**Kick-off memo: welding robot for printing steel parts**

Fabricators who now buy large steel blanks as forgings want to build them up from welding wire instead. They need a six-axis arc welding robot on its own pedestal, with a torch and a head that watches the weld. We plan 300 a year.

**Work**
- Reach 2.0 m from the turning axis to the wrist centre. Payload 6 kg: torch and sensors.
- Tables are 800 mm high and parts up to 600 mm tall. The wire tip must get 2.0 m out from the turning axis with the torch pointing down.
- Tables stand on several sides: at least 300° of turn.
- Main axes 170°/s, wrist axes 350°/s. Points repeat within ±0.2 mm.
- 3 kg of steel an hour from 1.2 mm wire.
- The head follows weld pool, bead temperature and bead shape.

**Surroundings**
- Indoors, with spatter, fume and grinding dust. Builds last a day; nobody may enter the cell just to clean the nozzle.
- Ten years of two-shift work.
- Floor space for the pedestal and what is fixed to it: 1.1 by 0.9 m. It is moved complete, at most 600 kg, on forks 150 wide, 50 thick and 520 mm between centres.

**Interfaces and rules**
- Our existing controller: six 200 V servo stages, 24 V brake outputs.
- Tool face to ISO 9409-1-40-4-M6.
- Safety to ISO 10218-1. No axis may drop when power fails.

**Cost**
- Works cost €30,000 without controller and welding source.

**Shop and suppliers**
- We weld, machine and assemble ourselves. Suppliers offer forging, extrusion, plastics and rubber moulding, every usual kind of casting, sheet work, gear cutting, composites and printing.

**Design reasoning**

**Reaching over a 600 mm part**

1. **Shoulder 1,925 mm above the floor.** The wire leaves at 42° to the last axis: 20° in the clamp and 22° in the neck. When it points down, the tip is 449 mm below the wrist centre and 412 mm further out. Table and part tops therefore need the wrist at 1,249 and 1,849 mm. Bolted to the floor, the arm has its shoulder at 450 mm, and at the part's top the tip gets only 160 + √(1,848² − 1,399²) + 412 = 1,779 mm out: too short. A 1,475 mm pedestal gives 2,292 mm at the table and 2,418 mm at the part's top. The forearm then slopes down to the work.

2. **Links of 800 and 1,040 mm.** Reach is 160 + 800 + √(130² + 1,040²) = 2,008 mm. The 130 mm offset lifts the forearm above the elbow axis, which leaves room for the elbow motor beneath.

**Holding the arm level**

3. **Shoulder at 120 to 1, without a balancer.** My mass estimates, still to be weighed, are 23 kg at 0.45 m, 25 at 0.85, 12 at 1.4, 4 at 1.88, 11 of feeder and hoses at 0.8 and 6 at 2.2. That makes 78 kg m, or about 760 N m. A 9.1 N m motor gives 9.1 × 120 × 0.8 = 870 N m. A ratio of 100 gives only 730; a ratio of 150 limits a 4,000 rpm motor to 160°/s. The two-stage cycloidal unit is rated at 1,000 N m, and its own angular contact bearings carry the arm.

4. **Elbow with a smaller drive.** It needs about 210 N m and has 3.8 × 120 × 0.8 = 365 N m.

5. **Brakes in all six motors.** At the shoulder 16 × 120 = 1,920 N m holds the 760, and at the elbow 8 × 120 = 960 holds the 210. Roll, bend and twist hold 97, 40 and 25 N m against the payload's 18 at most.

**Keeping the turning axis hollow**

6. **Turn motor beside the axis.** A central motor would push the harness into a loop outside the base, among the spatter. A 33-tooth pinion drives a 108-tooth gear on a hollow 36.75 to 1 reducer instead. The gears' 0.16 mm of backlash at 81 mm radius becomes 0.16 / 81 / 36.75 × 2,008 = 0.11 mm at the wrist, about ±0.05 mm.

7. **Harness twists in the hollow axis and a closed steel mast above it.** A 560 mm length must take ±170°, about 300° a metre each way, which a twist test has to prove. In the axis, an acetal liner keeps it off a fixed steel tube.

**A wrist without bevel gears**

8. **Motors sit near their axes.** Driving bend and twist from the elbow needs nested shafts and bevel pairs, which the cost target discourages. The 0.62 kg twist motor costs the shoulder only 0.62 × 9.81 × 1.85 = 11 N m. Strain wave units drive roll, bend and twist; the first two are hollow for wires and belt-driven. With the 6 kg centred about 0.3 m from the bend axis, bend needs 18 N m for that alone; its motor gives 0.48 × 80 × 0.7 = 27 and its unit is rated at 22. That leaves 4 N m for wrist body and hoses, whose share isn't worked out yet.

**Links that are also ducts**

9. **Upper arm: a one-sided hollow A356 casting.** It lies to the right, so the forearm swings past it, and its outer channel takes the conduits. Milling needs a block of about 1,030 × 270 × 105 mm, 79 kg, and can't form the closed box. Sand casting can, and its patterns suit 300 a year better than a die. Turning the level arm bends it sideways, so the inner wall, which has the core's holes, is 15 mm thick. With 13 mm I estimate 56 MPa beside the lowest hole, against 55 MPa allowed for many loads. The 2 mm more raise the section modulus there from about 59,000 to 62,000 mm³, which gives 56 × 59 / 62 = 53 MPa, and cost the shoulder only 1 N m.

10. **Forearm: a cast tube with a 6 mm wall.** Its section modulus is smallest near the wrist end, about 37,000 mm³, where even the elbow's whole 900 N m peak would give only 24 MPa. Pilots and diamond pins align both ends.

11. **Base and turret: cast iron.** It is stiffer than aluminium, and weight here does not load the shoulder.

**A pedestal that needs no large mill**

12. **Welded plate on two fork tubes.** Filling the column with concrete would damp it, but adds 0.34 × 0.29 × 0.675 m × 2,400 = 160 kg and breaks the 600 kg limit. As a steel box its second moment of area is 1.95 × 10⁸ mm⁴. The shoulder's 2,200 N m peak tilts it 2.2 × 10⁶ × 700 / (210,000 × 1.95 × 10⁸) = 0.00004 rad, 0.08 mm at 2 m.

13. **Only a loose top plate is faced.** To save machining a tall weldment, the 24 mm top is milled by itself, bedded in epoxy and bolted to a head plate.

**Arc, spatter and a day without visitors**

14. **Welding current stays outside.** A 95 mm² cable runs along the arm, outside the covered channel that holds the encoder pairs. Feeder and gas valve ride on the elbow; a pull drive sits at the torch.

15. **Head beside the torch.** Camera, infrared thermometer and laser scanner pan and tilt on brackets. Spatter lands on a plain glass that slides out after one thumb screw.

16. **Nozzle cleaner and wire cutter on the column.** Cleaning should then need no one in the cell.

17. **End stops on the main axes.** Steel pins of 25 mm wear polyurethane sleeves. At the front shoulder stop the arm's sloping edge leaves a lever of about 0.125 m. The force is 2,200 / 0.125 = 17.6 kN, some 18 mm out on the pin, and bends it to about 210 MPa, which its 42CrMo4 bears.

**Bought**
- Motors, reducers, belts, pulleys, seals, feeder, pull drive, collision mount, sensors, cleaner and cutter.

**Making**
- Castings: draft and 3 mm stock on machined faces; the hollow ones have openings that hold their cores.
- Plates and brackets: laser- or plasma-cut, with open edges broken.
- Four covers: moulded ABS, with 3 mm walls; their screws go through a flange or down wells.
- Roll and tool flanges, pins and cable tubes: turned.

**Assembly and service**
1. Weld both pedestal sections with their flanges pinned together; anchor and stack them, then bed the top.
2. Join reducer, turret and base; bolt down; fit the turn motor and the mast.
3. Hang the upper arm and fit the shoulder motor; hang the elbow, draw in the harness, then fit the elbow motor.
4. Fit the roll drive, forearm and wrist, working outward.
5. Close the covers on gaskets; add feeder, torch and hoses.
6. Set axes 1 to 3 with a pin through reamed holes and the wrist axes with a bridge gauge.

The roll belt changes through a hatch with the forearm in place. Inline plugs and an earth screw beside each belt free the wires that pass through it.

**Check against the brief**
- 300 a year: not shown. The processes suit it, but the shop hours per robot have to be worked out.
- Reach: met, 2,008 mm. Torch-down reach: met, 2,292 mm at its lower end.
- Payload 6 kg: met on rated torque at shoulder and elbow with estimated masses; to be weighed. The bend isn't shown until wrist body and hoses are added to its sum.
- Turn: met by the bare arm, 340° with the present stops; to be tested with the conduits that run outside the base to the turret.
- Speed: met by motor limits, 195, 197 and 205°/s, and at least 425°/s at the wrist. Rated shoulder torque holds only to 100°/s, so lifting a level arm at full speed is for short bursts.
- ±0.2 mm: to be tested.
- 3 kg/h: to be tested; it needs 5.6 m of wire a minute.
- Weld pool, bead temperature and shape: sensors fitted; views to be tested.
- Spatter, fume and dust: covers and seals to be tested.
- Cleaning from outside: to be tested. The cleaner is only about 340 mm from the turning axis, where the arm must fold tightly; that pose has to be worked out, hoses included, before release.
- Ten years: to be tested. I estimate 53 MPa beside the upper arm's lowest core hole, against 55 MPa allowed for many loads. That is a small margin, so the arm must be load-tested at that hole and the wider one above it, whose stress is still to be calculated. So is the life of reducers and belts under the real duty.
- Floor space: met, 958 × about 820 mm with conduits.
- Mass: met by estimate, 532 kg; to be weighed. Forks: met, openings 244 × 92 mm at 516 mm centres.
- Controller: met, 200 V motors and 24 V brakes.
- Tool face: met. Bolt circle, 25 mm recess, dowel hole and 50 mm rim follow the standard. The flange itself is 62 mm, over which a tool that centres on the outside won't fit, so its front 7 mm are turned down to 50, clear of the gauge hole behind them.
- ISO 10218-1: not met yet by the stops; the rest to be tested. The stops bear peak drive torque, not a full-speed crash, which relies on controller limits. They need buffers with a longer stroke and pins to match, worked out to halt the loaded arm from top speed and proved by a crash test; they take swing at each end, where the turn can spare no more than 20°.
- No drop: met by calculation; brakes to be tested.
- €30,000: not costed; bought parts, castings and labour must be priced first. Sand castings, a weldment that isn't machined after welding and a wrist without bevel gears serve it.

Still open: hoses limit twist to ±180°, and the untwisted torch meets the wrist housing at −102° of bend, inside that axis' range of −130 to 110°. Controller limits must keep the axes within both, and be proved with the hoses on.

The model that follows still shows the present stops. Please don't release it for building until they are changed.

design.py (build123d, millimetres) builds the pieces and their assembly, and ends with product, the parts list, where each made piece names the folder of its shop programs. Its other words: bodies: what moves as one, the first standing still; joins: how the copies of a body hold; joints: a tree, each at 0 in the pose drawn; couples: gears, screws, belts and cables; cables: drawn only; order: each copy with the way it comes from, and how far; show: about six seconds of the product at work; stands: false if it is held, hung or bolted down; mounted: what a wall, door or bench holds; yearly: how many are made in a year; spec: the ratings, loads, sizes and flows of such a product; turn: leaves its place by turning; drives: what moves each axis; tools: tool points with their payload; harnesses: wires and cables with their ends, holds and runs, cut to length; tolerances: datums, sizes and fits that matter, by piece. Part 1 of 6:

FILE: design.py
"""Six-axis arc welding robot of 2.0 m reach, dressed for wire arc additive manufacturing, on its pedestal."""
import math
from bisect import bisect
from collections import namedtuple
from functools import cache
from itertools import accumulate

from build123d import *


# ---- Skeleton. On every link x points forward, y to the robot's left and z up; on the wrist x lies along axis 6.
PEDESTAL_HEIGHT = 1475
SHOULDER_OUT, SHOULDER_UP = 160, 450
UPPER_ARM_LENGTH = 800
ELBOW_OFFSET = 130
FOREARM_LENGTH = 1040
WRIST_LENGTH = 110
TURN, LEAN, ELBOW_ANGLE, BEND = 5, -17, 24.5, 78

BASE = Pos(0, 0, PEDESTAL_HEIGHT) * Rot(0, 0, -90)
TURRET = BASE * Rot(0, 0, TURN)
UPPER = TURRET * Pos(SHOULDER_OUT, 0, SHOULDER_UP) * Rot(0, LEAN, 0)
ELBOW = UPPER * Pos(0, 0, UPPER_ARM_LENGTH) * Rot(0, ELBOW_ANGLE, 0)
FORE = ELBOW * Pos(0, 0, ELBOW_OFFSET)
WRIST = FORE * Pos(FOREARM_LENGTH, 0, 0) * Rot(0, BEND, 0)
TOOL = WRIST * Pos(WRIST_LENGTH, 0, 0) * Rot(0, -90, 0)
FLOOR = Location()

# ---- Shop sizes
DRAFT = 1.5  # degrees, on castings
STOCK = 3  # left on cast faces that are machined
LEAD_IN = 0.5
SEAL_LEAD_IN, SEAL_ANGLE = 2, 30  # long, and degrees from the axis, where an O-ring goes into a bore
GASKET, GASKET_SEATED = 1, 0.8  # the covers' flat gaskets, as cut and once the screws are tight
MILLED_PLAY = 0.12  # on large seats that are circle-milled and carry no motor in line
COVER_WALL, COVER_FILLET = 3, 1.5  # the fillet lies in the corners where the walls of a moulded cover meet
EDGE_BREAK, FINGER = 0.4, 12  # on the cut edges of plates and tubes that are too large to tumble, and in their holes wider than a finger
GAUGE_22, GAUGE_16, GAUGE_14, GAUGE_13, GAUGE_11 = 0.76, 1.52, 1.9, 2.28, 3.04
PLATE_5, PLATE_6, PLATE_10, PLATE_25 = 4.76, 6.35, 9.53, 25.4
PITCH = {3: 0.5, 4: 0.7, 5: 0.8, 6: 1, 8: 1.25, 10: 1.5, 12: 1.75, 16: 2}  # ISO 261
CLEAR = {3: 3.4, 4: 4.5, 5: 5.5, 6: 6.6, 8: 9, 10: 11, 12: 13.5, 16: 18}  # ISO 273

X, Y, Z = Vector(1, 0, 0), Vector(0, 1, 0), Vector(0, 0, 1)
ORIGIN = Vector(0, 0, 0)


# ---- Sketches and bodies
def outline(corners):
    """A face in XY through corners (x, y) or (x, y, radius)."""
    points, runs = [Vector(c[0], c[1]) for c in corners], []
    for k, corner in enumerate(corners):
        at, radius = points[k], corner[2] if len(corner) > 2 else 0
        back, on = (points[k - 1] - at).normalized(), (points[(k + 1) % len(points)] - at).normalized()
        half = math.radians(back.get_angle(on)) / 2
        reach, bulge = radius / math.tan(half), radius / math.sin(half) - radius
        runs.append((at + back * reach, at + (back + on).normalized() * bulge, at + on * reach) if radius else (at,))
    edges = []
    for run, following in zip(runs, runs[1:] + runs[:1]):
        if len(run) == 3:
            edges.append(Edge.make_three_point_arc(*run))
        if (run[-1] - following[0]).length > 1e-6:
            edges.append(Edge.make_line(run[-1], following[0]))
    face = Face(Wire(edges))
    return face if face.normal_at().Z > 0 else outline(corners[::-1])


def oblong(x0, x1, y0, y1, radius=0):
    return [(x0, y0, radius), (x1, y0, radius), (x1, y1, radius), (x0, y1, radius)]


def square(side, radius=0, x=0, y=0):
    return oblong(x - side / 2, x + side / 2, y - side / 2, y + side / 2, radius)


def side_plane(y):
    """The sketch plane (x, z) at y; it faces the robot's right."""
    return Plane.XZ.offset(-y)


def prism(plane, corners, height):
    return Solid.extrude(plane * outline(corners), plane.z_dir * height)


def drafted(plane, corners, height, edge=0, draft=DRAFT):
    """An extrusion that narrows away from its plane, with its far edge rounded."""
    solid = Solid.extrude(outline(corners), Z * height)
    if draft:
        walls = [f for f in solid.faces() if abs(f.normal_at().Z) < 0.5]
        solid = solid.draft(walls, Plane.XY, draft * math.copysign(1, height))
    if edge:
        solid = solid.fillet(edge, solid.faces().sort_by(Axis.Z)[-1 if height > 0 else 0].edges())
    return plane * solid


def parted(plane, corners, above, below, edge=0):
    """A body drafted both ways from its parting plane."""
    return drafted(plane, corners, above, edge) + drafted(plane, corners, -below, edge)


def spun(profile, at=ORIGIN, way=Z):
    """A body of revolution from (radius, height) or (radius, height, fillet)."""
    return seat(at, way) * Solid.revolve(Plane.XZ * outline(profile), 360, Axis.Z)


def rod(at, way, d, length):
    return Solid.make_cylinder(d / 2, length, Plane(seat(at, way)))


def across(way):
    """The two axes that sizes on a face are given along."""
    if abs(way.Y) > 0.999:
        return X, Z
    return (Y, Z) if abs(way.X) > 0.999 else (Y.cross(way).normalized() * math.copysign(1, way.Z), Y)


def seat(at, way):
    return Plane(at, x_dir=across(way)[0], z_dir=way).location


def ring(at, way, circle, count, start=0):
    u, v = across(way)
    turns = [math.radians(start + 360 * k / count) for k in range(count)]
    return [Vector(at) + (u * math.cos(t) + v * math.sin(t)) * (circle / 2) for t in turns]


def grid(xs, ys, zs):
    return [Vector(x, y, z) for x in xs for y in ys for z in zs]


# ---- Lofted bodies
def rib_section(x, y0, y1, z0, z1, n, mid, slope, side):
    """The outline across X at x: y0 to y1 wide at height mid, z0 to z1 high. n: 2 an ellipse, 3 full, 6 nearly square; (above, below) if they differ. Both halves lean in from mid by slope, the draft."""
    y, half, edges = (y0 + y1) / 2, (y1 - y0) / 2, []
    for high, power in zip((z1 - mid, z0 - mid), n if isinstance(n, tuple) else (n, n)):
        if abs(high) < 1e-6:
            edges.append(Edge.make_line((x, y1, mid), (x, y0, mid)))
            continue
        lean = min(slope * abs(high), 0.6 * half)
        turns = [k * math.pi / 400 for k in range(401)]
        rise = [abs(math.sin(t)) ** (2 / power) if 0 < k < 400 else 0 for k, t in enumerate(turns)]
        fine = [Vector(x, y + (half - lean * r) * math.copysign(abs(math.cos(t)) ** (2 / power), math.cos(t)), mid + high * r) for t, r in zip(turns, rise)]
        run = [0, *accumulate((b - a).length for a, b in zip(fine, fine[1:]))]
        spots = [(bisect(run, s := run[-1] * k / 12) - 1, s) for k in range(1, 12)]
        points = [fine[0], *(fine[i] + (fine[i + 1] - fine[i]) * ((s - run[i]) / (run[i + 1] - run[i])) for i, s in spots), fine[-1]]
        ways = [Vector(0, -lean, way * high).normalized() * (run[-1] / 12) for way in (1, -1)]
        edges.append(Edge.make_spline(points, ways, parameters=list(range(13)), scale=False))
    return Wire([edges[side < 0], Edge.make_line((x, y0, mid), (x, y1, mid))] if side else edges)


def rounded(s, depth, how):
    """Rows that close the end s over depth: a "dome", a barrel about "y" or "z" (which narrows at its tip, for draft), or "flat" with an edge of that radius."""
    x, y0, y1, z0, z1, n, mid = s
    y, out = (y0 + y1) / 2, []
    for f in (0.12, 0.2, 0.3, 0.4, 0.5, 0.6, 0.7, 0.8, 0.87, 0.93, 0.97, 0.99, 1):
        fy, fz = {"dome": (f, f), "y": (1, f), "z": (f, 1 - (1 - f) ** 4 * 1.3), "flat": (1, 1)}[how]
        edge = abs(depth) * (1 - f) * (how == "flat")
        out.append((x + depth * (1 - math.sqrt(1 - f * f)), y + (y0 - y) * fy + edge, y + (y1 - y) * fy - edge, mid + (z0 - mid) * fz + edge, mid + (z1 - mid) * fz - edge, n, mid))
    return out


def even(rows):
    """Rows at even steps, on curves that pass through the given ones and never overshoot them: a loft through uneven sections bulges."""
    flat = [(*r[:5], *(r[5] if isinstance(r[5], tuple) else (r[5], r[5])), r[6]) for r in rows]
    steps = [math.hypot(b[0] - a[0], max(abs(v - u) for u, v in zip(a[1:5], b[1:5]))) for a, b in zip(flat, flat[1:])]
    rates = [[(v - u) / h for u, v in zip(a, b)] for a, b, h in zip(flat, flat[1:], steps)]
    slopes = [rates[0], *([2 * p * q / (p + q) if p * q > 0 else 0 for p, q in zip(a, b)] for a, b in zip(rates, rates[1:])), rates[-1]]
    out, count = [], min(max(round(sum(steps) / 15), 20), 40)
    for i in range(count):
        s, k = i * sum(steps) / (count - 1), 0
        while k < len(steps) - 1 and s > steps[k]:
            s, k = s - steps[k], k + 1
        t, h = s / steps[k], steps[k]
        r = [(1 + 2 * t) * (1 - t) ** 2 * a + t * (1 - t) ** 2 * h * p + t * t * (3 - 2 * t) * b + t * t * (t - 1) * h * q for a, b, p, q in zip(flat[k], flat[k + 1], slopes[k], slopes[k + 1])]
        out.append((*r[:5], (r[5], r[6]), r[7]))
    return out


def laid(rows, wall, start, end, past):
    rows = [(*r[:5], r[5] if len(r) > 5 else 2.5, r[6] if len(r) > 6 else (r[3] + r[4]) / 2) for r in rows]
    if wall:
        slope = lambda k, i: (rows[min(k + 1, len(rows) - 1)][i] - rows[max(k - 1, 0)][i]) / (rows[min(k + 1, len(rows) - 1)][0] - rows[max(k - 1, 0)][0])
        rows = [(r[0], *(r[i] + wall * math.hypot(1, slope(k, i)) * (1 if i % 2 else -1) for i in range(1, 5)), *r[5:]) for k, r in enumerate(rows)]
    for way, how in ((1, start), (-1, end)):
        first, rest = (rows[0], rows[1:]) if way > 0 else (rows[-1], rows[-2::-1])
        first = (first[0] + way * (wall if how else -past * bool(wall)), *first[1:])
        rows = ((rounded(first, way * max(how[0] - wall, 1), how[1]) if how else [first]) + rest)[::way]
    return even(rows)


def body(rows, wall=0.0, start=None, end=None, side=0, past=1.0, draft=1.5, at=Plane.XY):
    """A smooth solid along X through rows (x, y0, y1, z0, z1, n, mid); n and mid may be left off; mid = z0 (a flat bottom) is for solid bodies with square or dome ends only.
    start, end: (depth, "dome", "y", "z" or "flat") closes that end inside the first or last x, round or with an edge radius, and the next row lies further in than depth; None cuts it square and leaves it open.
    With wall: the room inside, which runs past an open end. side: 1 or -1 gives only what lies above or below mid; a room then reaches 1 past it, so that a half shell is the one less the other. at: where X, Y and Z lie."""
    rows = [(*r[:6], r[6] - side * bool(wall)) for r in laid(rows, wall, start, end, past)]
    near = [(rows[max(k - 1, 0)], rows[min(k + 1, len(rows) - 1)]) for k in range(len(rows))]
    steep = [min(math.hypot(1, max(abs(b[1] - a[1]), abs(b[2] - a[2])) / (b[0] - a[0])), 4) for a, b in near]
    return Solid.make_loft([at * rib_section(*r, math.tan(math.radians(draft)) * s, side) for r, s in zip(rows, steep)])


# ---- Machined features. Each starts at its spots on a face that looks along `way`.
Cut = namedtuple("Cut", "kind way spots size depth more")


def spots_of(spots):
    return [Vector(s) for s in (spots if isinstance(spots, list) else [spots])]


def faced(way, spots, size, stock=STOCK + 2):
    """A flat seat, round or (width, height): all that stands on it is cut away."""
    return Cut("face", way, spots_of(spots), size, stock, None)


def deep_bored(way, spots, d, depth, cored=0):
    """A seat that no chamfer mill reaches; the lead-in is on what goes into it."""
    return Cut("deep bore", way, spots_of(spots), d, depth, cored)


def bored(way, spots, d, depth, cored=0):
    """A seat with a lead-in; cored is the hole that is there before."""
    return Cut("bore", way, spots_of(spots), d, depth, cored)


def seal_bored(way, spots, d, depth, cored=0):
    """A seat whose lead-in is flat, and wider at its mouth than the O-ring that passes it."""
    return Cut("seal bore", way, spots_of(spots), d, depth, cored)


def lead_in(cut):
    """How much wider a bore's mouth is a side, and how long its lead-in."""
    return (SEAL_LEAD_IN * math.tan(math.radians(SEAL_ANGLE)), SEAL_LEAD_IN) if cut.kind == "seal bore" else (LEAD_IN, LEAD_IN)


def recessed(way, spots, d, depth, cored=0):
    return Cut("recess", way, spots_of(spots), d, depth, cored)


def drilled(way, spots, d, depth):
    return Cut("drill", way, spots_of(spots), d, depth, None)


def blind_drilled(way, spots, d, depth):
    """The drill's point lies beyond the depth."""
    return Cut("drill", way, spots_of(spots), d, depth, DRILL_POINT * d)


def reamed(way, spots, d, depth):
    return Cut("ream", way, spots_of(spots), d, depth, None)


def blind_reamed(way, spots, d, depth):
    return Cut("ream", way, spots_of(spots), d, depth, REAM_RUN_OUT)


def tapped(way, spots, m, depth, pitch=None):
    return Cut("tap", way, spots_of(spots), m, depth, pitch or PITCH[m])


CUTTER_CORNER = 9.525  # of a 3/4 inch end mill
DRILL_POINT = math.tan(math.radians(20)) / 2  # height of a 140 degree point over its diameter
TAP_RUN_OUT = 2.5  # pitches that the drill goes past the thread
REAM_RUN_OUT, REAM_STOCK = 0.6, 0.2  # the drill goes so far past the reamer, and is so much smaller


def cutters(cut):
    for spot in cut.spots:
        if cut.kind == "face" and isinstance(cut.size, tuple):
            w, h = cut.size
            yield prism(Plane(seat(spot, cut.way)), oblong(-w / 2, w / 2, -h / 2, h / 2, CUTTER_CORNER), cut.depth)
        elif cut.kind == "face":
            yield rod(spot, cut.way, cut.size, cut.depth)
        elif cut.kind in ("bore", "seal bore"):
            r, (wider, long) = cut.size / 2, lead_in(cut)
            yield spun([(0, 0), (r + wider, 0), (r, -long), (r, -cut.depth), (0, -cut.depth)], spot, cut.way)
        elif cut.kind in ("tap", "ream") and cut.more:
            less, further = (cut.more, TAP_RUN_OUT * cut.more) if cut.kind == "tap" else (REAM_STOCK, cut.more)
            r, core, end = cut.size / 2, round(cut.size - less, 1) / 2, -cut.depth - further
            yield spun([(0, 0), (r, 0), (r, -cut.depth), (core, -cut.depth), (core, end), (0, end - 2 * core * DRILL_POINT)], spot, cut.way)
        elif cut.kind == "drill" and cut.more:
            yield spun([(0, 0), (cut.size / 2, 0), (cut.size / 2, -cut.depth), (0, -cut.depth - cut.more)], spot, cut.way)
        else:
            yield rod(spot, -cut.way, cut.size, cut.depth)


def machined(blank, cuts):
    """The blank with its features cut."""
    with BuildPart() as piece:
        add(blank)
        if cuts:
            add([tool for cut in cuts.values() for tool in cutters(cut)], mode=Mode.SUBTRACT)
    return piece.part


# A turned piece: (diameter, from, to) steps outside and inside, along z. Each free corner is chamfered.
Turned = namedtuple("Turned", "outside inside cuts edge", defaults=({}, LEAD_IN))


def contour(steps, edge, inside=False):
    """The (radius, z) line of a run of steps; a step with a fourth number tapers to that diameter."""
    sign, line = -1 if inside else 1, []
    for k, (d, z0, z1, *taper) in enumerate(steps):
        end = taper[0] if taper else d
        before = steps[k - 1][3 if len(steps[k - 1]) > 3 else 0] if k else None
        after = steps[k + 1][0] if k + 1 < len(steps) else None
        line += [(d / 2 - sign * edge, z0), (d / 2, z0 + edge)] if before is None or sign * (d - before) > 3 * edge else [(d / 2, z0)]
        line += [(end / 2, z1 - edge), (end / 2 - sign * edge, z1)] if after is None or sign * (end - after) > 3 * edge else [(end / 2, z1)]
    return list(dict.fromkeys(line))


def turned(shape):
    outer = contour(shape.outside, shape.edge)
    inner = contour(shape.inside, shape.edge, True) if shape.inside else [(0, outer[0][1]), (0, outer[-1][1])]
    with BuildPart() as piece:
        with BuildSketch(Plane.XZ):
            Polygon(*outer, *inner[::-1], align=None)
        revolve(axis=Axis.Z)
    return machined(piece.part, shape.cuts)


class Sheet:
    """A blank in XY with its underside on z = 0. folds are (x, angle) along y, upward if positive, with an inner radius of `radius` thicknesses.
    x is measured along the underside through the sharp corners. holes (x, y, d) and windows are cut with the blank;
    drills (x, y, d) and taps (x, y, thread) follow in a jig."""

    def __init__(self, thickness, corners, holes=(), windows=(), drills=(), taps=(), folds=(), radius=1):
        self.radius, self.k = radius * thickness, 0.43 if radius > 1 else 0.38
        self.t, self.corners, self.holes, self.windows, self.drills, self.taps, self.folds = thickness, corners, holes, windows, drills, taps, folds

    def allowance(self, angle):
        return math.radians(abs(angle)) * (self.radius + self.k * self.t)

    def setback(self, angle):
        return (self.radius + self.t * (angle > 0)) * math.tan(math.radians(abs(angle)) / 2)

    def flat(self, x):
        return x - sum(2 * self.setback(angle) - self.allowance(angle) for at, angle in self.folds if at < x)

    def bend_lines(self):
        return [(self.flat(at) - self.setback(angle) + self.allowance(angle) / 2, angle) for at, angle in self.folds]

    def at(self, x, y, z=0):
        """Where a point of the blank lies once it is folded."""
        place, done = Location(), 0
        for fold, angle in self.folds:
            if fold < x:
                place, done = place * Pos(fold - done, 0, 0) * Rot(0, -angle, 0), fold
        return place * Pos(x - done, y, z)

    def legs(self):
        """The underside's plane of each flat leg."""
        return [Plane(self.at(x, 0)) for x in (min(c[0] for c in self.corners), *(fold + 1 for fold, _ in self.folds))]

    def blank(self):
        face, *windows = [outline([(self.flat(c[0]), *c[1:]) for c in corners]) for corners in (self.corners, *self.windows)]
        holes = [Face(Wire.make_circle(d / 2, Plane((self.flat(x), y, 0)))) for x, y, d in self.holes]
        return face.cut(*windows, *holes).faces()[0] if windows or holes else face

    def cuts(self):
        top = lambda x, y: (self.at(x, y).z_axis.direction, self.at(x, y, self.t).position)
        return {**{f"hole {k + 1}": drilled(*top(x, y), d, self.t) for k, (x, y, d) in enumerate(self.drills)},
                **{f"thread {k + 1}": tapped(*top(x, y), m, self.t + 2 * PITCH[m]) for k, (x, y, m) in enumerate(self.taps)}}


def folded(sheet):
    blank, far = sheet.blank(), 2000
    strip = lambda x0, x1: (blank & outline(oblong(x0, x1, -far, far))).faces()
    place, start = Location(), -far
    with BuildPart() as piece:
        for middle, angle in sheet.bend_lines():
            length = sheet.allowance(angle)
            begin = middle - length / 2
            add([place * Solid.extrude(leg, Z * sheet.t) for leg in strip(start, begin)])
            centre = Vector(begin, 0, sheet.t + sheet.radius if angle > 0 else -sheet.radius)
            for zone in strip(begin, begin + length):
                box = zone.bounding_box()
                edge = Plane.YZ.offset(begin) * outline(oblong(box.min.Y, box.max.Y, 0, sheet.t))
                add(place * Solid.revolve(edge, abs(angle), Axis(centre, -Y if angle > 0 else Y)))
            place, start = place * Pos(centre) * Rot(0, -angle, 0) * Pos(-centre - X * length), begin + length
        add([place * Solid.extrude(leg, Z * sheet.t) for leg in strip(start, far)])
    return machined(piece.part, sheet.cuts())


def open_rims(face):
    return [rim for rim in face.wires() if rim.length > math.pi * FINGER]


def deburred(section, height):
    """A plate or tube along z. The cut edges of both ends are chamfered."""
    with BuildPart() as piece:
        extrude(section, height, dir=Z)
        ends = piece.faces().sort_by(Axis.Z)
        chamfer([edge for end in (ends[0], ends[-1]) for rim in open_rims(end) for edge in rim.edges()], EDGE_BREAK)
    return piece.part


def deburred_plate(sheet, cuts={}, thickness=None):
    return machined(deburred(sheet.blank(), thickness or sheet.t), {**sheet.cuts(), **cuts})


def cut_edges(piece, plane):
    """The cut outline of a bent piece's face in this plane."""
    bends = [edge for face in piece.faces().filter_by(GeomType.CYLINDER) if abs(face.axis_of_rotation.direction.Y) > 0.999 for edge in face.edges()]
    return [edge for face in piece.faces() if face.is_coplanar(plane) for edge in face.outer_wire().edges() if edge not in bends]


def deburred_bracket(sheet):
    """A bent piece with its outline chamfered on both sides."""
    with BuildPart() as piece:
        add(folded(sheet))
        chamfer([edge for leg in sheet.legs() for side in (0, sheet.t) for edge in cut_edges(piece.part, leg.offset(side))], EDGE_BREAK)
    return piece.part


# ---- Drive units
# Servo motor: face, pilot, bolt circle, screw, flange, shaft, key (width, height over the shaft), lengths of winding, brake and encoder.
Motor = namedtuple("Motor", "name face pilot circle screw flange shaft shaft_length key winding brake encoder grams")
MOTOR_130 = Motor("AC servo motor 200 V 1.6 kW, 7.6 N m to 2000 rpm, 4000 rpm at most, 130 frame, with shaft oil seal, 24 V spring brake 16 N m and absolute encoder", 130, 110, 145, 8, 14, 24, 55, (8, 3), 112, 42, 42, 9500)
MOTOR_130_LONG = MOTOR_130._replace(name="AC servo motor 200 V 1.9 kW, 9.1 N m to 2000 rpm, 4000 rpm at most, 130 frame, with 24 V spring brake 16 N m and absolute encoder", winding=128, brake=38, encoder=30, grams=10700)
MOTOR_100 = Motor("AC servo motor 200 V 1.2 kW, 3.8 N m to 3000 rpm, 5000 rpm at most, 100 frame, with 24 V spring brake 8 N m and absolute encoder", 100, 95, 115, 8, 12, 19, 45, (6, 2.5), 88, 34, 28, 5200)
MOTOR_60 = Motor("AC servo motor 200 V 200 W, 0.64 N m to 3000 rpm, 6000 rpm at most, 60 frame, with 24 V spring brake 1.3 N m and absolute encoder", 60, 50, 70, 4, 7, 11, 35, (4, 1.5), 47, 26, 18, 1150)
MOTOR_40 = Motor("AC servo motor 200 V 100 W, 0.32 N m to 3000 rpm, 6000 rpm at most, 40 frame, with shaft oil seal, 24 V spring brake 0.5 N m and absolute encoder", 40, 30, 46, 4, 5, 8, 25, (3, 1.2), 53, 22, 17, 620)
MOTOR_40_LONG = MOTOR_40._replace(name="AC servo motor 200 V 150 W, 0.48 N m to 3000 rpm, 6000 rpm at most, 40 frame, with 24 V spring brake 0.5 N m and absolute encoder", winding=65, grams=720)
MOTOR_PILOT_DEPTH = 2.5

# Cycloidal reducer, measured from its carrier's face: diameters, (circle, count, thread) of both screw rings, heights,
# and (circle, diameter, first bearing) of the grease ways through the carrier: one to each screw, so that one meets the outlet however the carrier is put on.
Cycloid = namedtuple("Cycloid", "name carrier body flange carrier_screws case_screws flange_from seat height bore grams ways")
TURN_UNIT = Cycloid("cycloidal reducer, hollow, size 100C, 36.75 to 1, 980 N m, with angular contact bearings", 190, 210, 250, (150, 9, 12), (233, 14, 10), 43, 63, 73, 87, 19500, (160, 10, 20))
SHOULDER_UNIT = Cycloid("cycloidal reducer, two-stage, size 100N, 120 to 1, 1000 N m, with angular contact bearings", 150, 176, 216, (86, 12, 10), (198, 16, 8), 32, 52, 65, 42, 13500, (124, 8, 0))
ELBOW_UNIT = Cycloid("cycloidal reducer, two-stage, size 42N, 120 to 1, 412 N m, with angular contact bearings", 112, 128, 159, (74, 10, 8), (146, 16, 6), 32, 52, 65, 32, 6500, (91, 6, 18))

# Strain wave unit, measured from its flange's seat: flange (diameter, thickness), body, depth behind, output face, screw rings.
Wave = namedtuple("Wave", "name flange body depth face output case_screws output_screws bore shaft hub hub_screws grams")
ROLL_UNIT = Wave("strain wave reducer, hollow unit 32, 50 to 1, 76 N m, bore 36, with crossed roller bearing", (147, 11), 115, 32.5, 28, 97, (132, 12, 5), (72, 12, 5), 36, 44, 54, (45, 6, 4), (3060, 900, 400))
BEND_UNIT = Wave("strain wave reducer, flat hollow unit 17, 80 to 1, 22 N m (27 mean, 43 peak), bore 19, with crossed roller bearing", (84, 7), 64, 22, 23, 54, (74, 12, 3), (40, 12, 3), 19, 24, 32, (25.5, 6, 3), (560, 220, 100))
TWIST_UNIT = Wave("strain wave reducer, unit 17, 50 to 1, 16 N m, keyed input 8, with crossed roller bearing", (84, 7), 64, 21, 20, 54, (74, 8, 3), (17, 6, 4), 8, 42, 0, None, (480, 220, 50))
WAVE_HUB = 6  # the hollow shaft's hub behind the body
WAVE_PILOT = 3  # the output's depth in the piece that it carries

GEAR_MODULE, PINION_TEETH, CENTRE_GEAR_TEETH, BACKLASH = 1.5, 33, 108, 0.08
GEAR_CENTRES = GEAR_MODULE * (PINION_TEETH + CENTRE_GEAR_TEETH) / 2
PLUG_THREAD, PLUG_PITCH = 10, 1  # grease plugs: DIN 908 at the inlets, DIN 906 at the outlets
OUTLET_D, OUTLET_THREAD = 9, 10


def screw_ring(at, way, screws, start=0):
    return ring(at, way, screws[0], screws[1], start)


def grease_ways(at, way, unit):
    return ring(at, way, unit.ways[0], unit.carrier_screws[1], unit.ways[2])


def grease_outlet(way, port, d, depth, out, reach):
    """Grease goes in behind the reducer's case, through pins and bearings, and leaves by a port under the carrier and a cross hole from the outside"""
    mouth = port - way * depth + out * reach
    return {"grease port": blind_drilled(way, port, d, depth + 1), "grease passage": blind_drilled(out, mouth, OUTLET_D, reach + 1), "grease outlet": tapped(out, mouth, PLUG_THREAD, OUTLET_THREAD, PLUG_PITCH)}


# ---- End stops of axes 1 to 3: a steel pin, pressed deep into the casting, in a polyurethane sleeve. Each is met 2 degrees past the end of the range
STOP_D, STOP_IN, STOP_OUT, BUFFER_D = 25, 40, 26, 36
STOP_PIN = Turned([(STOP_D + 0.035, -STOP_IN, STOP_OUT), (29, STOP_OUT, STOP_OUT + 3)], [], {"vent": drilled(-Z, -Z * STOP_IN, 6.8, 56), "puller": tapped(Z, Z * (STOP_OUT + 3), 8, 12)}, 1)


def make_stop_pin():
    return turned(STOP_PIN)

ROLL_TUBE_D, BEND_TUBE_D = 33, 17  # the cable tubes of axes 4 and 5

# ---- Mastering. On axes 1 to 3 a pin drops through two reamed holes; on the wrist axes a gauge with two pins bridges a hole in each link
MASTER_PIN, GAUGE_HOLE = 6, 4
MASTER_SHOULDER, MASTER_ELBOW = -17, 30  # degrees at which the pins go in; the other axes are mastered at 0
TURN_MASTER = (X * 167).rotate(Axis.Z, 60)
SHOULDER_MASTER_R = 125  # the pin passes outside the hub's flank


def gauge_hole(way, spot):
    return blind_reamed(way, spot, GAUGE_HOLE, 5)


# ---- Base
FOOT, FOOT_THICK, FOOT_BOLTS, FOOT_SEAT, FOOT_PAD, FOOT_RELIEF = 356, 28, 300, 32, 76, 9
DRUM_R, DRUM_TOP, DRUM_WALL = 177, 198, 14
DECK_UNDER, DECK_TOP, TURN_FACE = 112, 132, 138
NECK_END, NECK_HALF, NECK_TOP = -300, 110, 168
NECK_SCREWS = grid([NECK_END], (-98, 98), (42, 152))
TURN_TUBE_D = 50
TURN_STOP = Vector(-212, 0, NECK_TOP + 2)
DOWEL_D, DOWEL_PLAY = 12, 0.07
FOOT_DOWELS = [Vector(162, 118, 0) * side for side in (1, -1)]
BASE_EARTH = Vector(NECK_END, 96, 97)
BONDING_BOLTS = [Vector(-118, 160, FOOT_THICK), Vector(-225, -92, NECK_TOP + 4)]  # for the lead to the column, and for the cell's
INDEX_WAY = X.rotate(Axis.Y, -DRAFT)
INDEX_PAD = DRUM_R + 0.7
INDEX_AT = Vector(INDEX_PAD, 0, FOOT_THICK) + Z.rotate(Axis.Y, -DRAFT) * 92
TURN_PORT, TURN_OUTLET_PAD = grease_ways(Z * TURN_FACE, Z, TURN_UNIT)[2], 175.5
FOOT_SPOTS = grid((-FOOT_BOLTS / 2, FOOT_BOLTS / 2), (-FOOT_BOLTS / 2, FOOT_BOLTS / 2), [FOOT_SEAT])
BASE_CUTS = {
    "sole": faced(-Z, ORIGIN, (FOOT + 10, FOOT + 10)),
    "seat of the carrier screws": faced(-Z, (0, 0, DECK_UNDER), 184),
    "tie post": tapped(-Z, (-84, 12, DECK_UNDER), 5, 10),
    "rim": faced(Z, (0, 0, DRUM_TOP), (2 * DRUM_R + 6, 2 * DRUM_R + 6)),
    "deck boss": faced(Z, (0, 0, TURN_FACE + 9), 224),
    "carrier seat": seal_bored(Z, (0, 0, TURN_FACE + 9), TURN_UNIT.carrier + MILLED_PLAY, 9),
    "cable tube seat": bored(Z, (0, 0, TURN_FACE), TURN_TUBE_D, TURN_FACE - DECK_UNDER + 1),
    "carrier screws": drilled(Z, screw_ring((0, 0, TURN_FACE), Z, TURN_UNIT.carrier_screws), CLEAR[12], TURN_FACE - DECK_UNDER),
    "bolt seats": faced(Z, FOOT_SPOTS, 42),
    "bolt holes": drilled(-Z, [s - Z * FOOT_SEAT for s in FOOT_SPOTS], CLEAR[16], FOOT_SEAT),
    "buffer seat": faced(Z, TURN_STOP, 48),
    "stop pin": bored(Z, TURN_STOP, STOP_D, STOP_IN),
    "mastering hole": blind_reamed(Z, TURN_MASTER + Z * DRUM_TOP, MASTER_PIN, 12),
    "dowels": blind_reamed(-Z, FOOT_DOWELS, DOWEL_D + DOWEL_PLAY, 22),
    "box screws": tapped(-X, NECK_SCREWS, 8, 14),
    "earth screw": tapped(-X, BASE_EARTH, 5, 12),
    "bonding bolts": tapped(Z, BONDING_BOLTS, 8, 17),
    "index screws": tapped(INDEX_WAY, [INDEX_AT + Y * y for y in (-17, 17)], 4, 9),
    **grease_outlet(Z, TURN_PORT, TURN_UNIT.ways[1], 15, Y, TURN_OUTLET_PAD - TURN_PORT.Y),
}


@cache
def base_skin():
    parting = Plane.XY.offset(FOOT_THICK)
    top, inner = DRUM_TOP + STOCK, DRUM_R - DRUM_WALL
    with BuildPart() as skin:
        add(drafted(parting, square(FOOT, 28), -FOOT_THICK - STOCK))
        between = FOOT / 2 - FOOT_PAD
        for turn in (0, 90):  # the foot stands on its four corners
            add(Rot(0, 0, turn) * drafted(Plane.XY.offset(-STOCK), oblong(-FOOT, FOOT, -between, between), STOCK + FOOT_RELIEF), mode=Mode.SUBTRACT)
        add(spun([(0, FOOT_THICK), (DRUM_R, FOOT_THICK), (DRUM_R - 4, top), (0, top)]))
        add(drafted(parting, oblong(NECK_END - 20, -100, -NECK_HALF - 2, NECK_HALF + 2, 5), NECK_TOP - FOOT_THICK, 4))
        split(bisect_by=Plane.YZ.offset(NECK_END))  # the core forms this face
        add([spun([(0, 0), (20, 0), (19, 7), (0, 7)], s - Z * 4) for s in FOOT_SPOTS])
        add(spun([(0, -2), (23, -2), (22, STOCK), (0, STOCK)], TURN_STOP))
        add(spun([(0, -4), (11, -4), (10, 0), (0, 0)], BONDING_BOLTS[1]))
        add(drafted(parting, oblong(150, INDEX_PAD, -24, 24, 3), 106))  # flat for the index plate
        add(drafted(parting, oblong(TURN_PORT.X - 13, TURN_PORT.X + 13, 160, TURN_OUTLET_PAD + 2, 3), 108))  # flat for the grease outlet
        boss = TURN_FACE + 9 + STOCK
        add(spun([(0, boss), (107, boss, 3), (109, DECK_TOP, 5), (inner - 5, DECK_TOP, 8), (inner - 2, top), (0, top)]), mode=Mode.SUBTRACT)
    return skin.part


@cache
def base_room(prints=0):
    """The room under the deck and the cable way through the neck"""
    inner, roof = DRUM_R - DRUM_WALL, DECK_UNDER - STOCK
    with BuildPart() as room:
        add(spun([(0, -5 - prints), (inner - 1 - prints / 30, -5 - prints), (inner, FOOT_THICK), (inner - 3, roof + 6, 8), (94, roof + 6, 3), (88, roof, 3), (0, roof)]))
        add(prism(Plane.YZ.offset(-100), oblong(-80, 80, 42, 102, 10), -110))
        add(drafted(Plane.YZ.offset(NECK_END - 10 - prints), oblong(-88, 88, 39, 148, 12), 122 + prints, 8, 0))
        add(spun([(0, -STOP_IN - 8), (24, -STOP_IN - 8, 6), (27, -10), (0, -10)], TURN_STOP), mode=Mode.SUBTRACT)
    return room.part


FOOT_SEAL = (FOOT - 2 * FOOT_PAD, 10, 12)  # length, width, free height: a foam strip shuts each relief under the foot
FOOT_SEAL_AT = 168


@cache
def make_foot_seal():
    with BuildPart() as strip:
        Box(*FOOT_SEAL, align=(Align.CENTER, Align.CENTER, Align.MIN))
    return strip.part


def make_base():
    return machined(base_skin() - base_room(), BASE_CUTS)


INDEX_PLATE = Sheet(GAUGE_11, oblong(-40, 40, -11, 11, 2), [(s.Y, 0, CLEAR[4]) for s in BASE_CUTS["index screws"].spots])


def make_index_plate():
    return folded(INDEX_PLATE)


# ---- Turret
DISC_R, DISC_UNDER, DISC_TOP = 190, TURN_FACE + TURN_UNIT.seat, 228
GEAR_ROOF, DOME_TOP, TURN_MOTOR_FACE = 255, 269, 285
TURN_MOTOR_BEARING = 135  # degrees from straight ahead
TURN_MOTOR_AT = (X * GEAR_CENTRES).rotate(Axis.Z, TURN_MOTOR_BEARING) + Z * TURN_MOTOR_FACE
TURN_PILOT_FLOOR, TURN_MOTOR_CORD = 5, 3  # the motor shuts the grease room: its pilot squeezes an O-ring on the floor of its seat
JOINT_FACE, CARRIER_FACE = -85, -72  # y of the turret's and the elbow's side, and of the carriers in them
SHOULDER_MOTOR_FACE, SHOULDER_FLOOR = -15, -52
CHEEK = [(46, DISC_TOP - 8), (198, DISC_TOP - 8), (268, 424, 100), (268, 558, 107), (52, 558, 107), (52, 420, 60), (30, 340, 60)]
WING = [(-40, -6), (58, -6), (100, 40, 60), (100, 152, 76), (-40, 152)]  # (y, height along the slope)
WING_WINDOW = [(-9, -10), (58, -10), (52, 50, 60), (22, 108, 11), (-6, 50, 60)]
WING_PLANE = Plane((196, 0, DISC_TOP), x_dir=Y, z_dir=X.rotate(Axis.Y, 19))
SHOULDER_STOPS = [Vector(176, JOINT_FACE, 288), Vector(38, JOINT_FACE, 343)]
LUG_BAR, LUG_ENDS, LUG_SEAT = (25.4, 31.75), (180, 228), DISC_UNDER + 4
LUG_SCREWS = grid((192, 216), [0], [LUG_SEAT])
GUARD_SCREWS = [Vector(x, -158, DISC_TOP) for x in (-55, 55)]
WELD_POST, WELD_POST_HEIGHT = Vector(125, -118, DISC_TOP + 2), 30
TURRET_PLUGS = [Vector(-80, -25, DOME_TOP + 2)]  # the grease inlet
TURRET_POST = Vector(-45, -75, DOME_TOP + 2)
MAST_BEARING, MAST_SCREWS, MAST_PAD = 225, (60, 78), DOME_TOP + 4


def mast_foot(r):
    return Vector(r, 0, MAST_PAD).rotate(Axis.Z, MAST_BEARING)


def shoulder(y):
    return Vector(SHOULDER_OUT, y, SHOULDER_UP)


# Holes by which the casting is bolted to its fixture
TURRET_TOOLING = {"disc": drilled(Z, [(-165, -30, DISC_TOP), (10, 165, DISC_TOP), (90, -140, DISC_TOP)], 8, DISC_TOP - DISC_UNDER + STOCK)}
TURRET_CUTS = {
    "case face": faced(-Z, (0, 0, DISC_UNDER), 266),
    "lug groove": faced(-Z, (sum(LUG_ENDS) / 2, 0, LUG_SEAT), (70, LUG_BAR[0] + 0.2), 7),
    "case seat": seal_bored(-Z, (0, 0, DISC_UNDER), TURN_UNIT.body + MILLED_PLAY, 12, 180),
    "case screws": tapped(-Z, screw_ring((0, 0, DISC_UNDER), Z, TURN_UNIT.case_screws), 10, 17.5),
    "lug screws": tapped(-Z, LUG_SCREWS, 10, 16),
    "turn mastering hole": reamed(-Z, TURN_MASTER + Z * DISC_UNDER, MASTER_PIN, DISC_TOP - DISC_UNDER),
    "seal boss": faced(-Z, (0, 0, GEAR_ROOF), 100),
    "tube seal seat": bored(-Z, (0, 0, GEAR_ROOF), 72, 8),
    "tube way": recessed(-Z, (0, 0, GEAR_ROOF + 8), 56, 8),
    "turn motor face": faced(Z, TURN_MOTOR_AT, 180),
    "turn motor pilot": bored(Z, TURN_MOTOR_AT, MOTOR_130.pilot, TURN_PILOT_FLOOR),
    "pinion room": recessed(Z, TURN_MOTOR_AT - Z * TURN_PILOT_FLOOR, 60, 55),
    "turn motor screws": tapped(Z, ring(TURN_MOTOR_AT, Z, MOTOR_130.circle, 4), 8, 19),
    "guard screws": tapped(Z, GUARD_SCREWS, 6, 13),
    "weld terminal seat": faced(Z, WELD_POST, 28),
    "weld terminal": tapped(Z, WELD_POST, 8, 15),
    "post seat": faced(Z, TURRET_POST, 28),
    "tie post": tapped(Z, TURRET_POST, 5, 10),
    "mast seat": faced(Z, mast_foot(sum(MAST_SCREWS) / 2), 52),
    "mast screws": tapped(Z, [mast_foot(r) for r in MAST_SCREWS], 6, 11.5),
    "turn plug seat": faced(Z, TURRET_PLUGS, 28),
    "turn grease plug": tapped(Z, TURRET_PLUGS, PLUG_THREAD, 18, PLUG_PITCH),
    "arm side": faced(-Y, (148, JOINT_FACE, 425), (296, 280)),
    "buffer seat": faced(-Y, SHOULDER_STOPS[0], BUFFER_D + 4),
    "carrier seat": seal_bored(-Y, shoulder(JOINT_FACE), SHOULDER_UNIT.carrier, CARRIER_FACE - JOINT_FACE),
    "carrier screws": drilled(-Y, screw_ring(shoulder(CARRIER_FACE), Y, SHOULDER_UNIT.carrier_screws), CLEAR[10], SHOULDER_FLOOR - CARRIER_FACE),
    "input way": recessed(-Y, shoulder(CARRIER_FACE), 48, 14),
    "stop pins": bored(-Y, SHOULDER_STOPS, STOP_D, STOP_IN),
    "shoulder mastering hole": blind_reamed(-Y, shoulder(JOINT_FACE) + X * SHOULDER_MASTER_R, MASTER_PIN, 12),
    "shoulder motor face": faced(Y, shoulder(SHOULDER_MOTOR_FACE), (142, 142)),
    "shoulder motor pilot": bored(Y, shoulder(SHOULDER_MOTOR_FACE), MOTOR_130.pilot, SHOULDER_MOTOR_FACE - SHOULDER_FLOOR),
    "input seal seat": bored(Y, shoulder(SHOULDER_FLOOR), 62, 7),
    "shoulder motor screws": tapped(Y, ring(shoulder(SHOULDER_MOTOR_FACE), Y, MOTOR_130.circle, 4, 45), 8, 19),
    **grease_outlet(-Y, grease_ways(shoulder(CARRIER_FACE), Y, SHOULDER_UNIT)[3], SHOULDER_UNIT.ways[1], 10, Z, 46),
}


@cache
def turret_disc():
    parting, under = Plane.XY.offset(DISC_TOP), DISC_UNDER - STOCK
    with BuildPart() as disc:
        add(spun([(0, under), (128, under), (131, DISC_UNDER + 1), (DISC_R - 4, DISC_UNDER + 1), (DISC_R, DISC_TOP), (136, DISC_TOP, 5), (132, DOME_TOP, 14), (0, DOME_TOP)]))
        add(drafted(parting, oblong(100, 201, -92, 66, 10), DISC_UNDER + 1 - DISC_TOP))  # apron under the cheek
        add(drafted(parting, oblong(170, 230, -24, 24, 8), DISC_UNDER + 1 - DISC_TOP))  # nose for the stop lug
        add(Rot(0, 0, 42) * drafted(parting, oblong(170, 212, -26, 26, 8), DISC_UNDER + 1 - DISC_TOP))  # side lug
        add(Rot(0, 0, TURN_MOTOR_BEARING) * drafted(parting, square(132, 14, GEAR_CENTRES), TURN_MOTOR_FACE + STOCK - DISC_TOP))
        add([spun([(0, -3), (12, -3), (11, STOCK), (0, STOCK)], s) for s in [WELD_POST, TURRET_POST, *TURRET_PLUGS]])
        add(Rot(0, 0, MAST_BEARING) * drafted(Plane.XY.offset(DOME_TOP - 1), oblong(48, 90, -14, 14, 6), MAST_PAD + STOCK + 1 - DOME_TOP))
    return disc.part


@cache
def turret_cheek():
    with BuildPart() as cheek:
        add(drafted(side_plane(JOINT_FACE - STOCK), CHEEK, -69, 6))
        add(drafted(side_plane(-22), square(134, 12, SHOULDER_OUT, SHOULDER_UP), -10))  # motor pad
        add(drafted(side_plane(JOINT_FACE - STOCK), oblong(250, 292, 428, 472, 3), -66))  # pad for the mastering hole
        add(drafted(side_plane(JOINT_FACE - STOCK), oblong(8, 70, 313, 373, 26), -52, 4))  # ear for the rear stop
        add(prism(WING_PLANE, WING, -22) - prism(WING_PLANE, WING_WINDOW, -22))
        add(drafted(side_plane(-18), oblong(80, 150, 290, 356, 14), 38, 8, 4), mode=Mode.SUBTRACT)  # pocket
        add(spun([(0, -4), (51, -4), (49, 33, 5), (0, 33)], shoulder(SHOULDER_MOTOR_FACE), -Y), mode=Mode.SUBTRACT)
    return cheek.part


def turret_gear_room(prints=0):
    under, roof = DISC_UNDER - STOCK, GEAR_ROOF - STOCK
    return spun([(0, under - 1 - prints), (99 - prints / 30, under - 1 - prints), (99, under), (96, roof + 4, 8), (52, roof + 4, 3), (46, roof, 3), (0, roof)])


def make_turret():
    return machined(turret_disc() + turret_cheek() - turret_gear_room(), {**TURRET_TOOLING, **TURRET_CUTS})


# ---- Upper arm: a bowed box beam between two hubs, with a cable channel along its outer side
ARM_RIM, ARM_PARTING, ARM_INNER, CHANNEL_FLOOR, CHANNEL_RIM = -92, -104, -96, -156, -194
CASE_SEAT = CARRIER_FACE - SHOULDER_UNIT.seat
BEAM = [(92, 10), (8, 200, 420), (-15, 500, 1100), (52, 800), (-58, 800), (-110, 630, 420), (-116, 320, 900), (-66, 10)]
BEAM_ROOM = [(14, 160, 12), (0, 200, 120), (-23, 500, 1100), (18, 690, 12), (-82, 690, 12), (-102, 628, 300), (-108, 321, 900), (-82, 160, 12)]
BEAM_ROOM_FILLET = 3  # in the box's four long corners, which stay lean enough to be fed through its walls
CHANNEL = [(80, 8), (-2, 198, 420), (-25, 500, 1400), (33, 806), (-130, 806), (-130, 690), (-76, 690, 4), (-100, 620, 300), (-106, 321, 600), (-93, 240, 100), (-82, 150), (-140, 150), (-140, 8)]
REAR_WALL_END = [(CHANNEL_FLOOR, 145), (CHANNEL_FLOOR, 272, 100), (-270, 272), (-270, 145)]  # (y, z): the channel's rear wall sweeps down into the floor
CHANNEL_SLOPES = [(-153, -20), (-153, 30), (-197, 215, 200), (-197, 715, 60), (-150, 803), (-230, 803), (-230, -20)]  # (y, z)
SHOULDER_HUB = [(0, 89), (134, 89), (135, 104), (134.5, 112, 3), (122, 113, 4), (117, 152, 16), (80, 159, 60), (0, 161)]  # (radius, -y)
ELBOW_HUB = [(0, 89), (92, 89), (93, 104), (91, 128, 20), (85, 153, 14), (50, 159, 40), (0, 160)]
BEAM_ROOM_PARTING, INNER_WALL = -126, 15  # the inner wall carries the sideways bending past the core's holes
CORE_HOLES = [(-46, 230, 30), (-58, 365, 40), (-61, 500, 40), (-47, 635, 40)]  # (x, z, diameter)
RIB_SCREWS = [Vector(x, CHANNEL_RIM, z) for x, z in ((8, 215), (4.5, 590), (19, 680), (-88.5, 672), (-108, 588), (-103.5, 262))]
MIDDLE_SCREWS = grid((-15, -105), [CHANNEL_RIM], [415])  # their bosses stand inside the channel
CHANNEL_SCREWS = RIB_SCREWS + MIDDLE_SCREWS
LUG_R = 6.5  # of the ribs that these screws go into
STRIKE_EAR = [(51, -68), (43, -104, 4), (20, -112), (20, -68)]  # about the elbow; it meets the elbow's stop
ZERO_BLOCK, ZERO_BLOCK_AT = (32, 25.4, 19.05), Vector(56, -57.5, -118)  # under the elbow housing
ELBOW_MASTER = Vector(ZERO_BLOCK_AT.X, ARM_INNER, ZERO_BLOCK_AT.Z - ZERO_BLOCK[2] / 2).rotate(Axis.Y, MASTER_ELBOW) + Z * UPPER_ARM_LENGTH
CHANNEL_POSTS = [Vector(-67.5, CHANNEL_FLOOR - 2, 262), Vector(-51, CHANNEL_FLOOR - 2, 665)]
CHANNEL_MOUTH = (-0.15, 0, 1)  # the way in which both conduits enter the channel, along its rear wall

ARM_PLUGS = [Vector(x, -160, z) for x, z in ((0, -50), (0, UPPER_ARM_LENGTH + 35))]  # the grease inlet at each hub


def case_seat(name, unit, z, rim):
    at = lambda y: Vector(0, y, z)
    return {f"{name} rim": faced(Y, at(ARM_RIM), rim),
            f"{name} recess": recessed(Y, at(ARM_RIM), unit.flange + 4, ARM_RIM - CASE_SEAT, unit.body - 16),
            f"{name} case seat": seal_bored(Y, at(CASE_SEAT), unit.body + MILLED_PLAY, 15, unit.body - 24),
            f"{name} case screws": tapped(Y, screw_ring(at(CASE_SEAT), Y, unit.case_screws), unit.case_screws[2], 2 * unit.case_screws[2] + 1)}


UPPER_ARM_CUTS = {
    **case_seat("shoulder", SHOULDER_UNIT, 0, 276),
    **case_seat("elbow", ELBOW_UNIT, UPPER_ARM_LENGTH, 192),
    "shoulder mastering hole": reamed(Y, Vector(SHOULDER_MASTER_R, ARM_RIM, 0).rotate(Axis.Y, -MASTER_SHOULDER), MASTER_PIN, 39),
    "elbow mastering hole": reamed(Y, ELBOW_MASTER, MASTER_PIN, INNER_WALL + 2),
    "channel rim": faced(-Y, (-38, CHANNEL_RIM, 460), (170, 580)),
    "cover screws": tapped(-Y, CHANNEL_SCREWS, 5, 13),
    "post seats": faced(-Y, CHANNEL_POSTS, 20),
    "tie posts": tapped(-Y, CHANNEL_POSTS, 5, 12),
    "plug seats": faced(-Y, ARM_PLUGS, 24),
    "grease plugs": tapped(-Y, ARM_PLUGS, PLUG_THREAD, 18, PLUG_PITCH),
}


@cache
def upper_arm_skin():
    parting = side_plane(ARM_PARTING)
    beam = drafted(parting, BEAM, 96) + drafted(parting, BEAM, ARM_PARTING - ARM_INNER)
    foot = LUG_R + (ARM_PARTING - CHANNEL_RIM) * math.tan(math.radians(DRAFT))
    beam += [spun([(0, ARM_PARTING - ARM_INNER), (foot - 0.2, ARM_PARTING - ARM_INNER), (foot, 0), (LUG_R, ARM_PARTING - CHANNEL_RIM), (LUG_R - 0.2, 96), (0, 96)], (s.X, ARM_PARTING, s.Z), -Y) for s in RIB_SCREWS]
    beam -= drafted(side_plane(CHANNEL_FLOOR), CHANNEL, 50, 0, -DRAFT)
    beam -= prism(Plane.YZ.offset(-200), CHANNEL_SLOPES, 400)
    beam -= prism(Plane.YZ.offset(-140), REAR_WALL_END, 80)
    with BuildPart() as skin:
        add(beam)
        add(spun(SHOULDER_HUB, ORIGIN, -Y))
        add(spun(ELBOW_HUB, Z * UPPER_ARM_LENGTH, -Y))
        add(Rot(0, -MASTER_SHOULDER, 0) * parted(parting, oblong(110, 138, -22, 22, 4), 26, 11, 2))  # pad for the mastering hole
        add(Pos(0, 0, UPPER_ARM_LENGTH) * parted(parting, STRIKE_EAR, 18, ARM_INNER - ARM_PARTING))
        add([spun([(0, CHANNEL_RIM - CHANNEL_FLOOR - 2), (LUG_R + 0.6, CHANNEL_RIM - CHANNEL_FLOOR - 2), (LUG_R - 0.5, 2.5), (0, 2.5)], s, -Y) for s in MIDDLE_SCREWS])
        add([spun([(0, -4), (9, -4), (8, STOCK), (0, STOCK)], s, -Y) for s in CHANNEL_POSTS])
        add([spun([(0, -4), (11, -4), (10, STOCK), (0, STOCK)], s, -Y) for s in ARM_PLUGS])
    return skin.part


@cache
def upper_arm_room(prints=0):
    with BuildPart() as room:
        add(parted(side_plane(BEAM_ROOM_PARTING), BEAM_ROOM, 22, ARM_INNER - INNER_WALL - BEAM_ROOM_PARTING, BEAM_ROOM_FILLET))
        add([spun([(0, -INNER_WALL - 3), (d / 2 + 0.5, -INNER_WALL - 3), (d / 2 - 0.1 - prints / 30, 2 + prints), (0, 2 + prints)], (x, ARM_INNER, z), Y) for x, z, d in CORE_HOLES])
        for unit, z in ((SHOULDER_UNIT, 0), (ELBOW_UNIT, UPPER_ARM_LENGTH)):  # rooms for the reducers
            wide, narrow = unit.flange / 2 - 1, unit.body / 2 - STOCK
            add(spun([(0, 88 - prints), (wide - prints / 30, 88 - prints), (wide, 89), (wide - 1.5, 121, 4), (narrow, 121, 3), (narrow - 1.5, 148, 8), (0, 148)], Z * z, -Y))
    return room.part


def make_upper_arm():
    return machined(upper_arm_skin() - upper_arm_room(), UPPER_ARM_CUTS)


# ---- Elbow housing
ELBOW_SIDE = [(-100, -66, 36), (-52, -116, 30), (88, -116, 30), (130, -68, 16), (158, -68, 20), (158, 202, 20), (104, 202, 60), (16, 170, 80), (-100, 84, 56)]
ELBOW_ROOM = [(-92, -63, 29), (-49, -108, 23), (84, -108, 23), (126, -60, 16), (147, -60, 12), (147, 192, 12), (102, 192, 50), (20, 163, 72), (-92, 80, 48)]
ELBOW_RIGHT, ELBOW_LEFT = -78, 60
ROLL_RING_R, ROLL_RING_FACE, ROLL_SEAT = 82, 205, 181
CUP_FACE = 162
ELBOW_MOTOR_FACE, ELBOW_FLOOR = -30, -54
FEEDER_PAD = 218
BELT_PITCH, BELT_WIDTH = 3, 9  # HTD 3M
ROLL_PULLEYS, ROLL_BELT_CENTRES = (40, 60), 134.66  # a belt of 420
BEND_PULLEYS, BEND_BELT_CENTRES = (40, 40), 183  # a belt of 486
ROLL_MOTOR_Z = ELBOW_OFFSET - ROLL_BELT_CENTRES
ELBOW_WINDOW = oblong(-72, 116, -62, 66, 14)
ELBOW_COVER_RIM = oblong(-88, 132, -78, 82, 26)
ELBOW_COVER_SCREWS = grid((-52, 22, 96), [ELBOW_LEFT], (-71, 75))
CUP_SCREWS = grid([CUP_FACE], (-51, 51), (-52, 37))
ELBOW_ENTRY, ELBOW_STOP, ELBOW_POST = Vector(134, JOINT_FACE, 45), Vector(97, JOINT_FACE, 58), Vector(82, ELBOW_MOTOR_FACE, 44)
ELBOW_PORT, ELBOW_OUTLET_PAD = grease_ways(Y * CARRIER_FACE, Y, ELBOW_UNIT)[5], -101
# A hatch on the left opens beside the roll unit's pulley: the belt is laid on and changed through it
HATCH_RIM = [(-14, 87, 8), (137, 87, 3), (137, 171, 3), (44, 171, 20), (-14, 133, 14)]
HATCH_WINDOW = [(0, 99, 8), (113, 99, 12), (113, 158, 12), (48, 158, 16), (0, 126, 8)]
HATCH_SCREWS = [Vector(x, ELBOW_LEFT, z) for x, z in ((-7, 94), (57, 93), (120, 94), (120, 164), (48, 164), (-6, 129))]
ELBOW_EARTHS = [Vector(92, ELBOW_MOTOR_FACE, -24), Vector(14, 50, 113)]  # beside the motor, and under the hatch
ELBOW_PLUG, ELBOW_VENT = Vector(104, -80, 146), Vector(134, ELBOW_RIGHT, -6)


def roll_axis(x):
    return Vector(x, 0, ELBOW_OFFSET)


ELBOW_CUTS = {
    "cover rim": faced(Y, (22, ELBOW_LEFT, 0), (226, 170), 26),
    "cover screws": tapped(Y, ELBOW_COVER_SCREWS, 4, 13.5),
    "hatch rim": faced(Y, (55, ELBOW_LEFT, 127), (152, 98), 26),
    "hatch screws": tapped(Y, HATCH_SCREWS, 4, 8.5),
    "earth seats": faced(Y, ELBOW_EARTHS, 24),
    "earth screws": tapped(Y, ELBOW_EARTHS, 4, 9),
    "motor face": faced(Y, Y * ELBOW_MOTOR_FACE, (116, 116)),
    "motor pilot": deep_bored(Y, Y * ELBOW_MOTOR_FACE, MOTOR_100.pilot, ELBOW_MOTOR_FACE - ELBOW_FLOOR),
    "input seal seat": bored(Y, Y * ELBOW_FLOOR, 47, 7),
    "motor screws": tapped(Y, ring(Y * ELBOW_MOTOR_FACE, Y, MOTOR_100.circle, 4, 45), 8, 20),
    "post seat": faced(Y, ELBOW_POST, 24),
    "tie post": tapped(Y, ELBOW_POST, 5, 10),
    "arm side": faced(-Y, (35, JOINT_FACE, 0), (256, 180)),
    "carrier seat": seal_bored(-Y, Y * JOINT_FACE, ELBOW_UNIT.carrier, CARRIER_FACE - JOINT_FACE),
    "carrier screws": drilled(-Y, screw_ring(Y * CARRIER_FACE, Y, ELBOW_UNIT.carrier_screws), CLEAR[8], ELBOW_FLOOR - CARRIER_FACE),
    "input way": recessed(-Y, Y * CARRIER_FACE, 37, 12),
    "stop pin": bored(-Y, ELBOW_STOP, STOP_D, STOP_IN),
    "blanking screw": tapped(-Y, ELBOW_VENT, 6, 9),
    "conduit entry": tapped(-Y, ELBOW_ENTRY, 32, 22, 1.5),
    "plug seat": faced(-Y, ELBOW_PLUG, 28),
    "inspection plug": tapped(-Y, ELBOW_PLUG, PLUG_THREAD, 13, PLUG_PITCH),
    "ring face": faced(X, roll_axis(ROLL_RING_FACE), 170, 8),
    "flange recess": recessed(X, roll_axis(ROLL_RING_FACE), ROLL_UNIT.flange[0] + 2, ROLL_RING_FACE - ROLL_SEAT, 100),
    "roll unit seat": bored(X, roll_axis(ROLL_SEAT), ROLL_UNIT.body + MILLED_PLAY, 42, 100),
    "roll unit screws": tapped(X, screw_ring(roll_axis(ROLL_SEAT), X, ROLL_UNIT.case_screws), 5, 11),
    "cup face": faced(X, (CUP_FACE, 0, -14), (146, 120), 8),
    "motor plate screws": tapped(X, grid([CUP_FACE], (-38, 38), (ROLL_MOTOR_Z - 12, ROLL_MOTOR_Z + 12)), 4, 9),
    "cup screws": tapped(X, CUP_SCREWS, 4, 10),
    "feeder pad": faced(Z, (135, 0, FEEDER_PAD), (104, 84), 7),
    "feeder screws": tapped(Z, grid((105, 165), (-22, 22), [FEEDER_PAD]), 6, 14),
    "block pad": faced(-Z, (ZERO_BLOCK_AT.X, -33, ZERO_BLOCK_AT.Z), (52, 98), 6),
    "block screws": tapped(-Z, [ZERO_BLOCK_AT + X * x for x in (-10, 10)], 5, 14),
    "gauge hole": gauge_hole(Y, roll_axis(174) + Y * ROLL_RING_R),
    **grease_outlet(-Y, ELBOW_PORT, ELBOW_UNIT.ways[1], 9, -X, ELBOW_PORT.X - ELBOW_OUTLET_PAD),
}
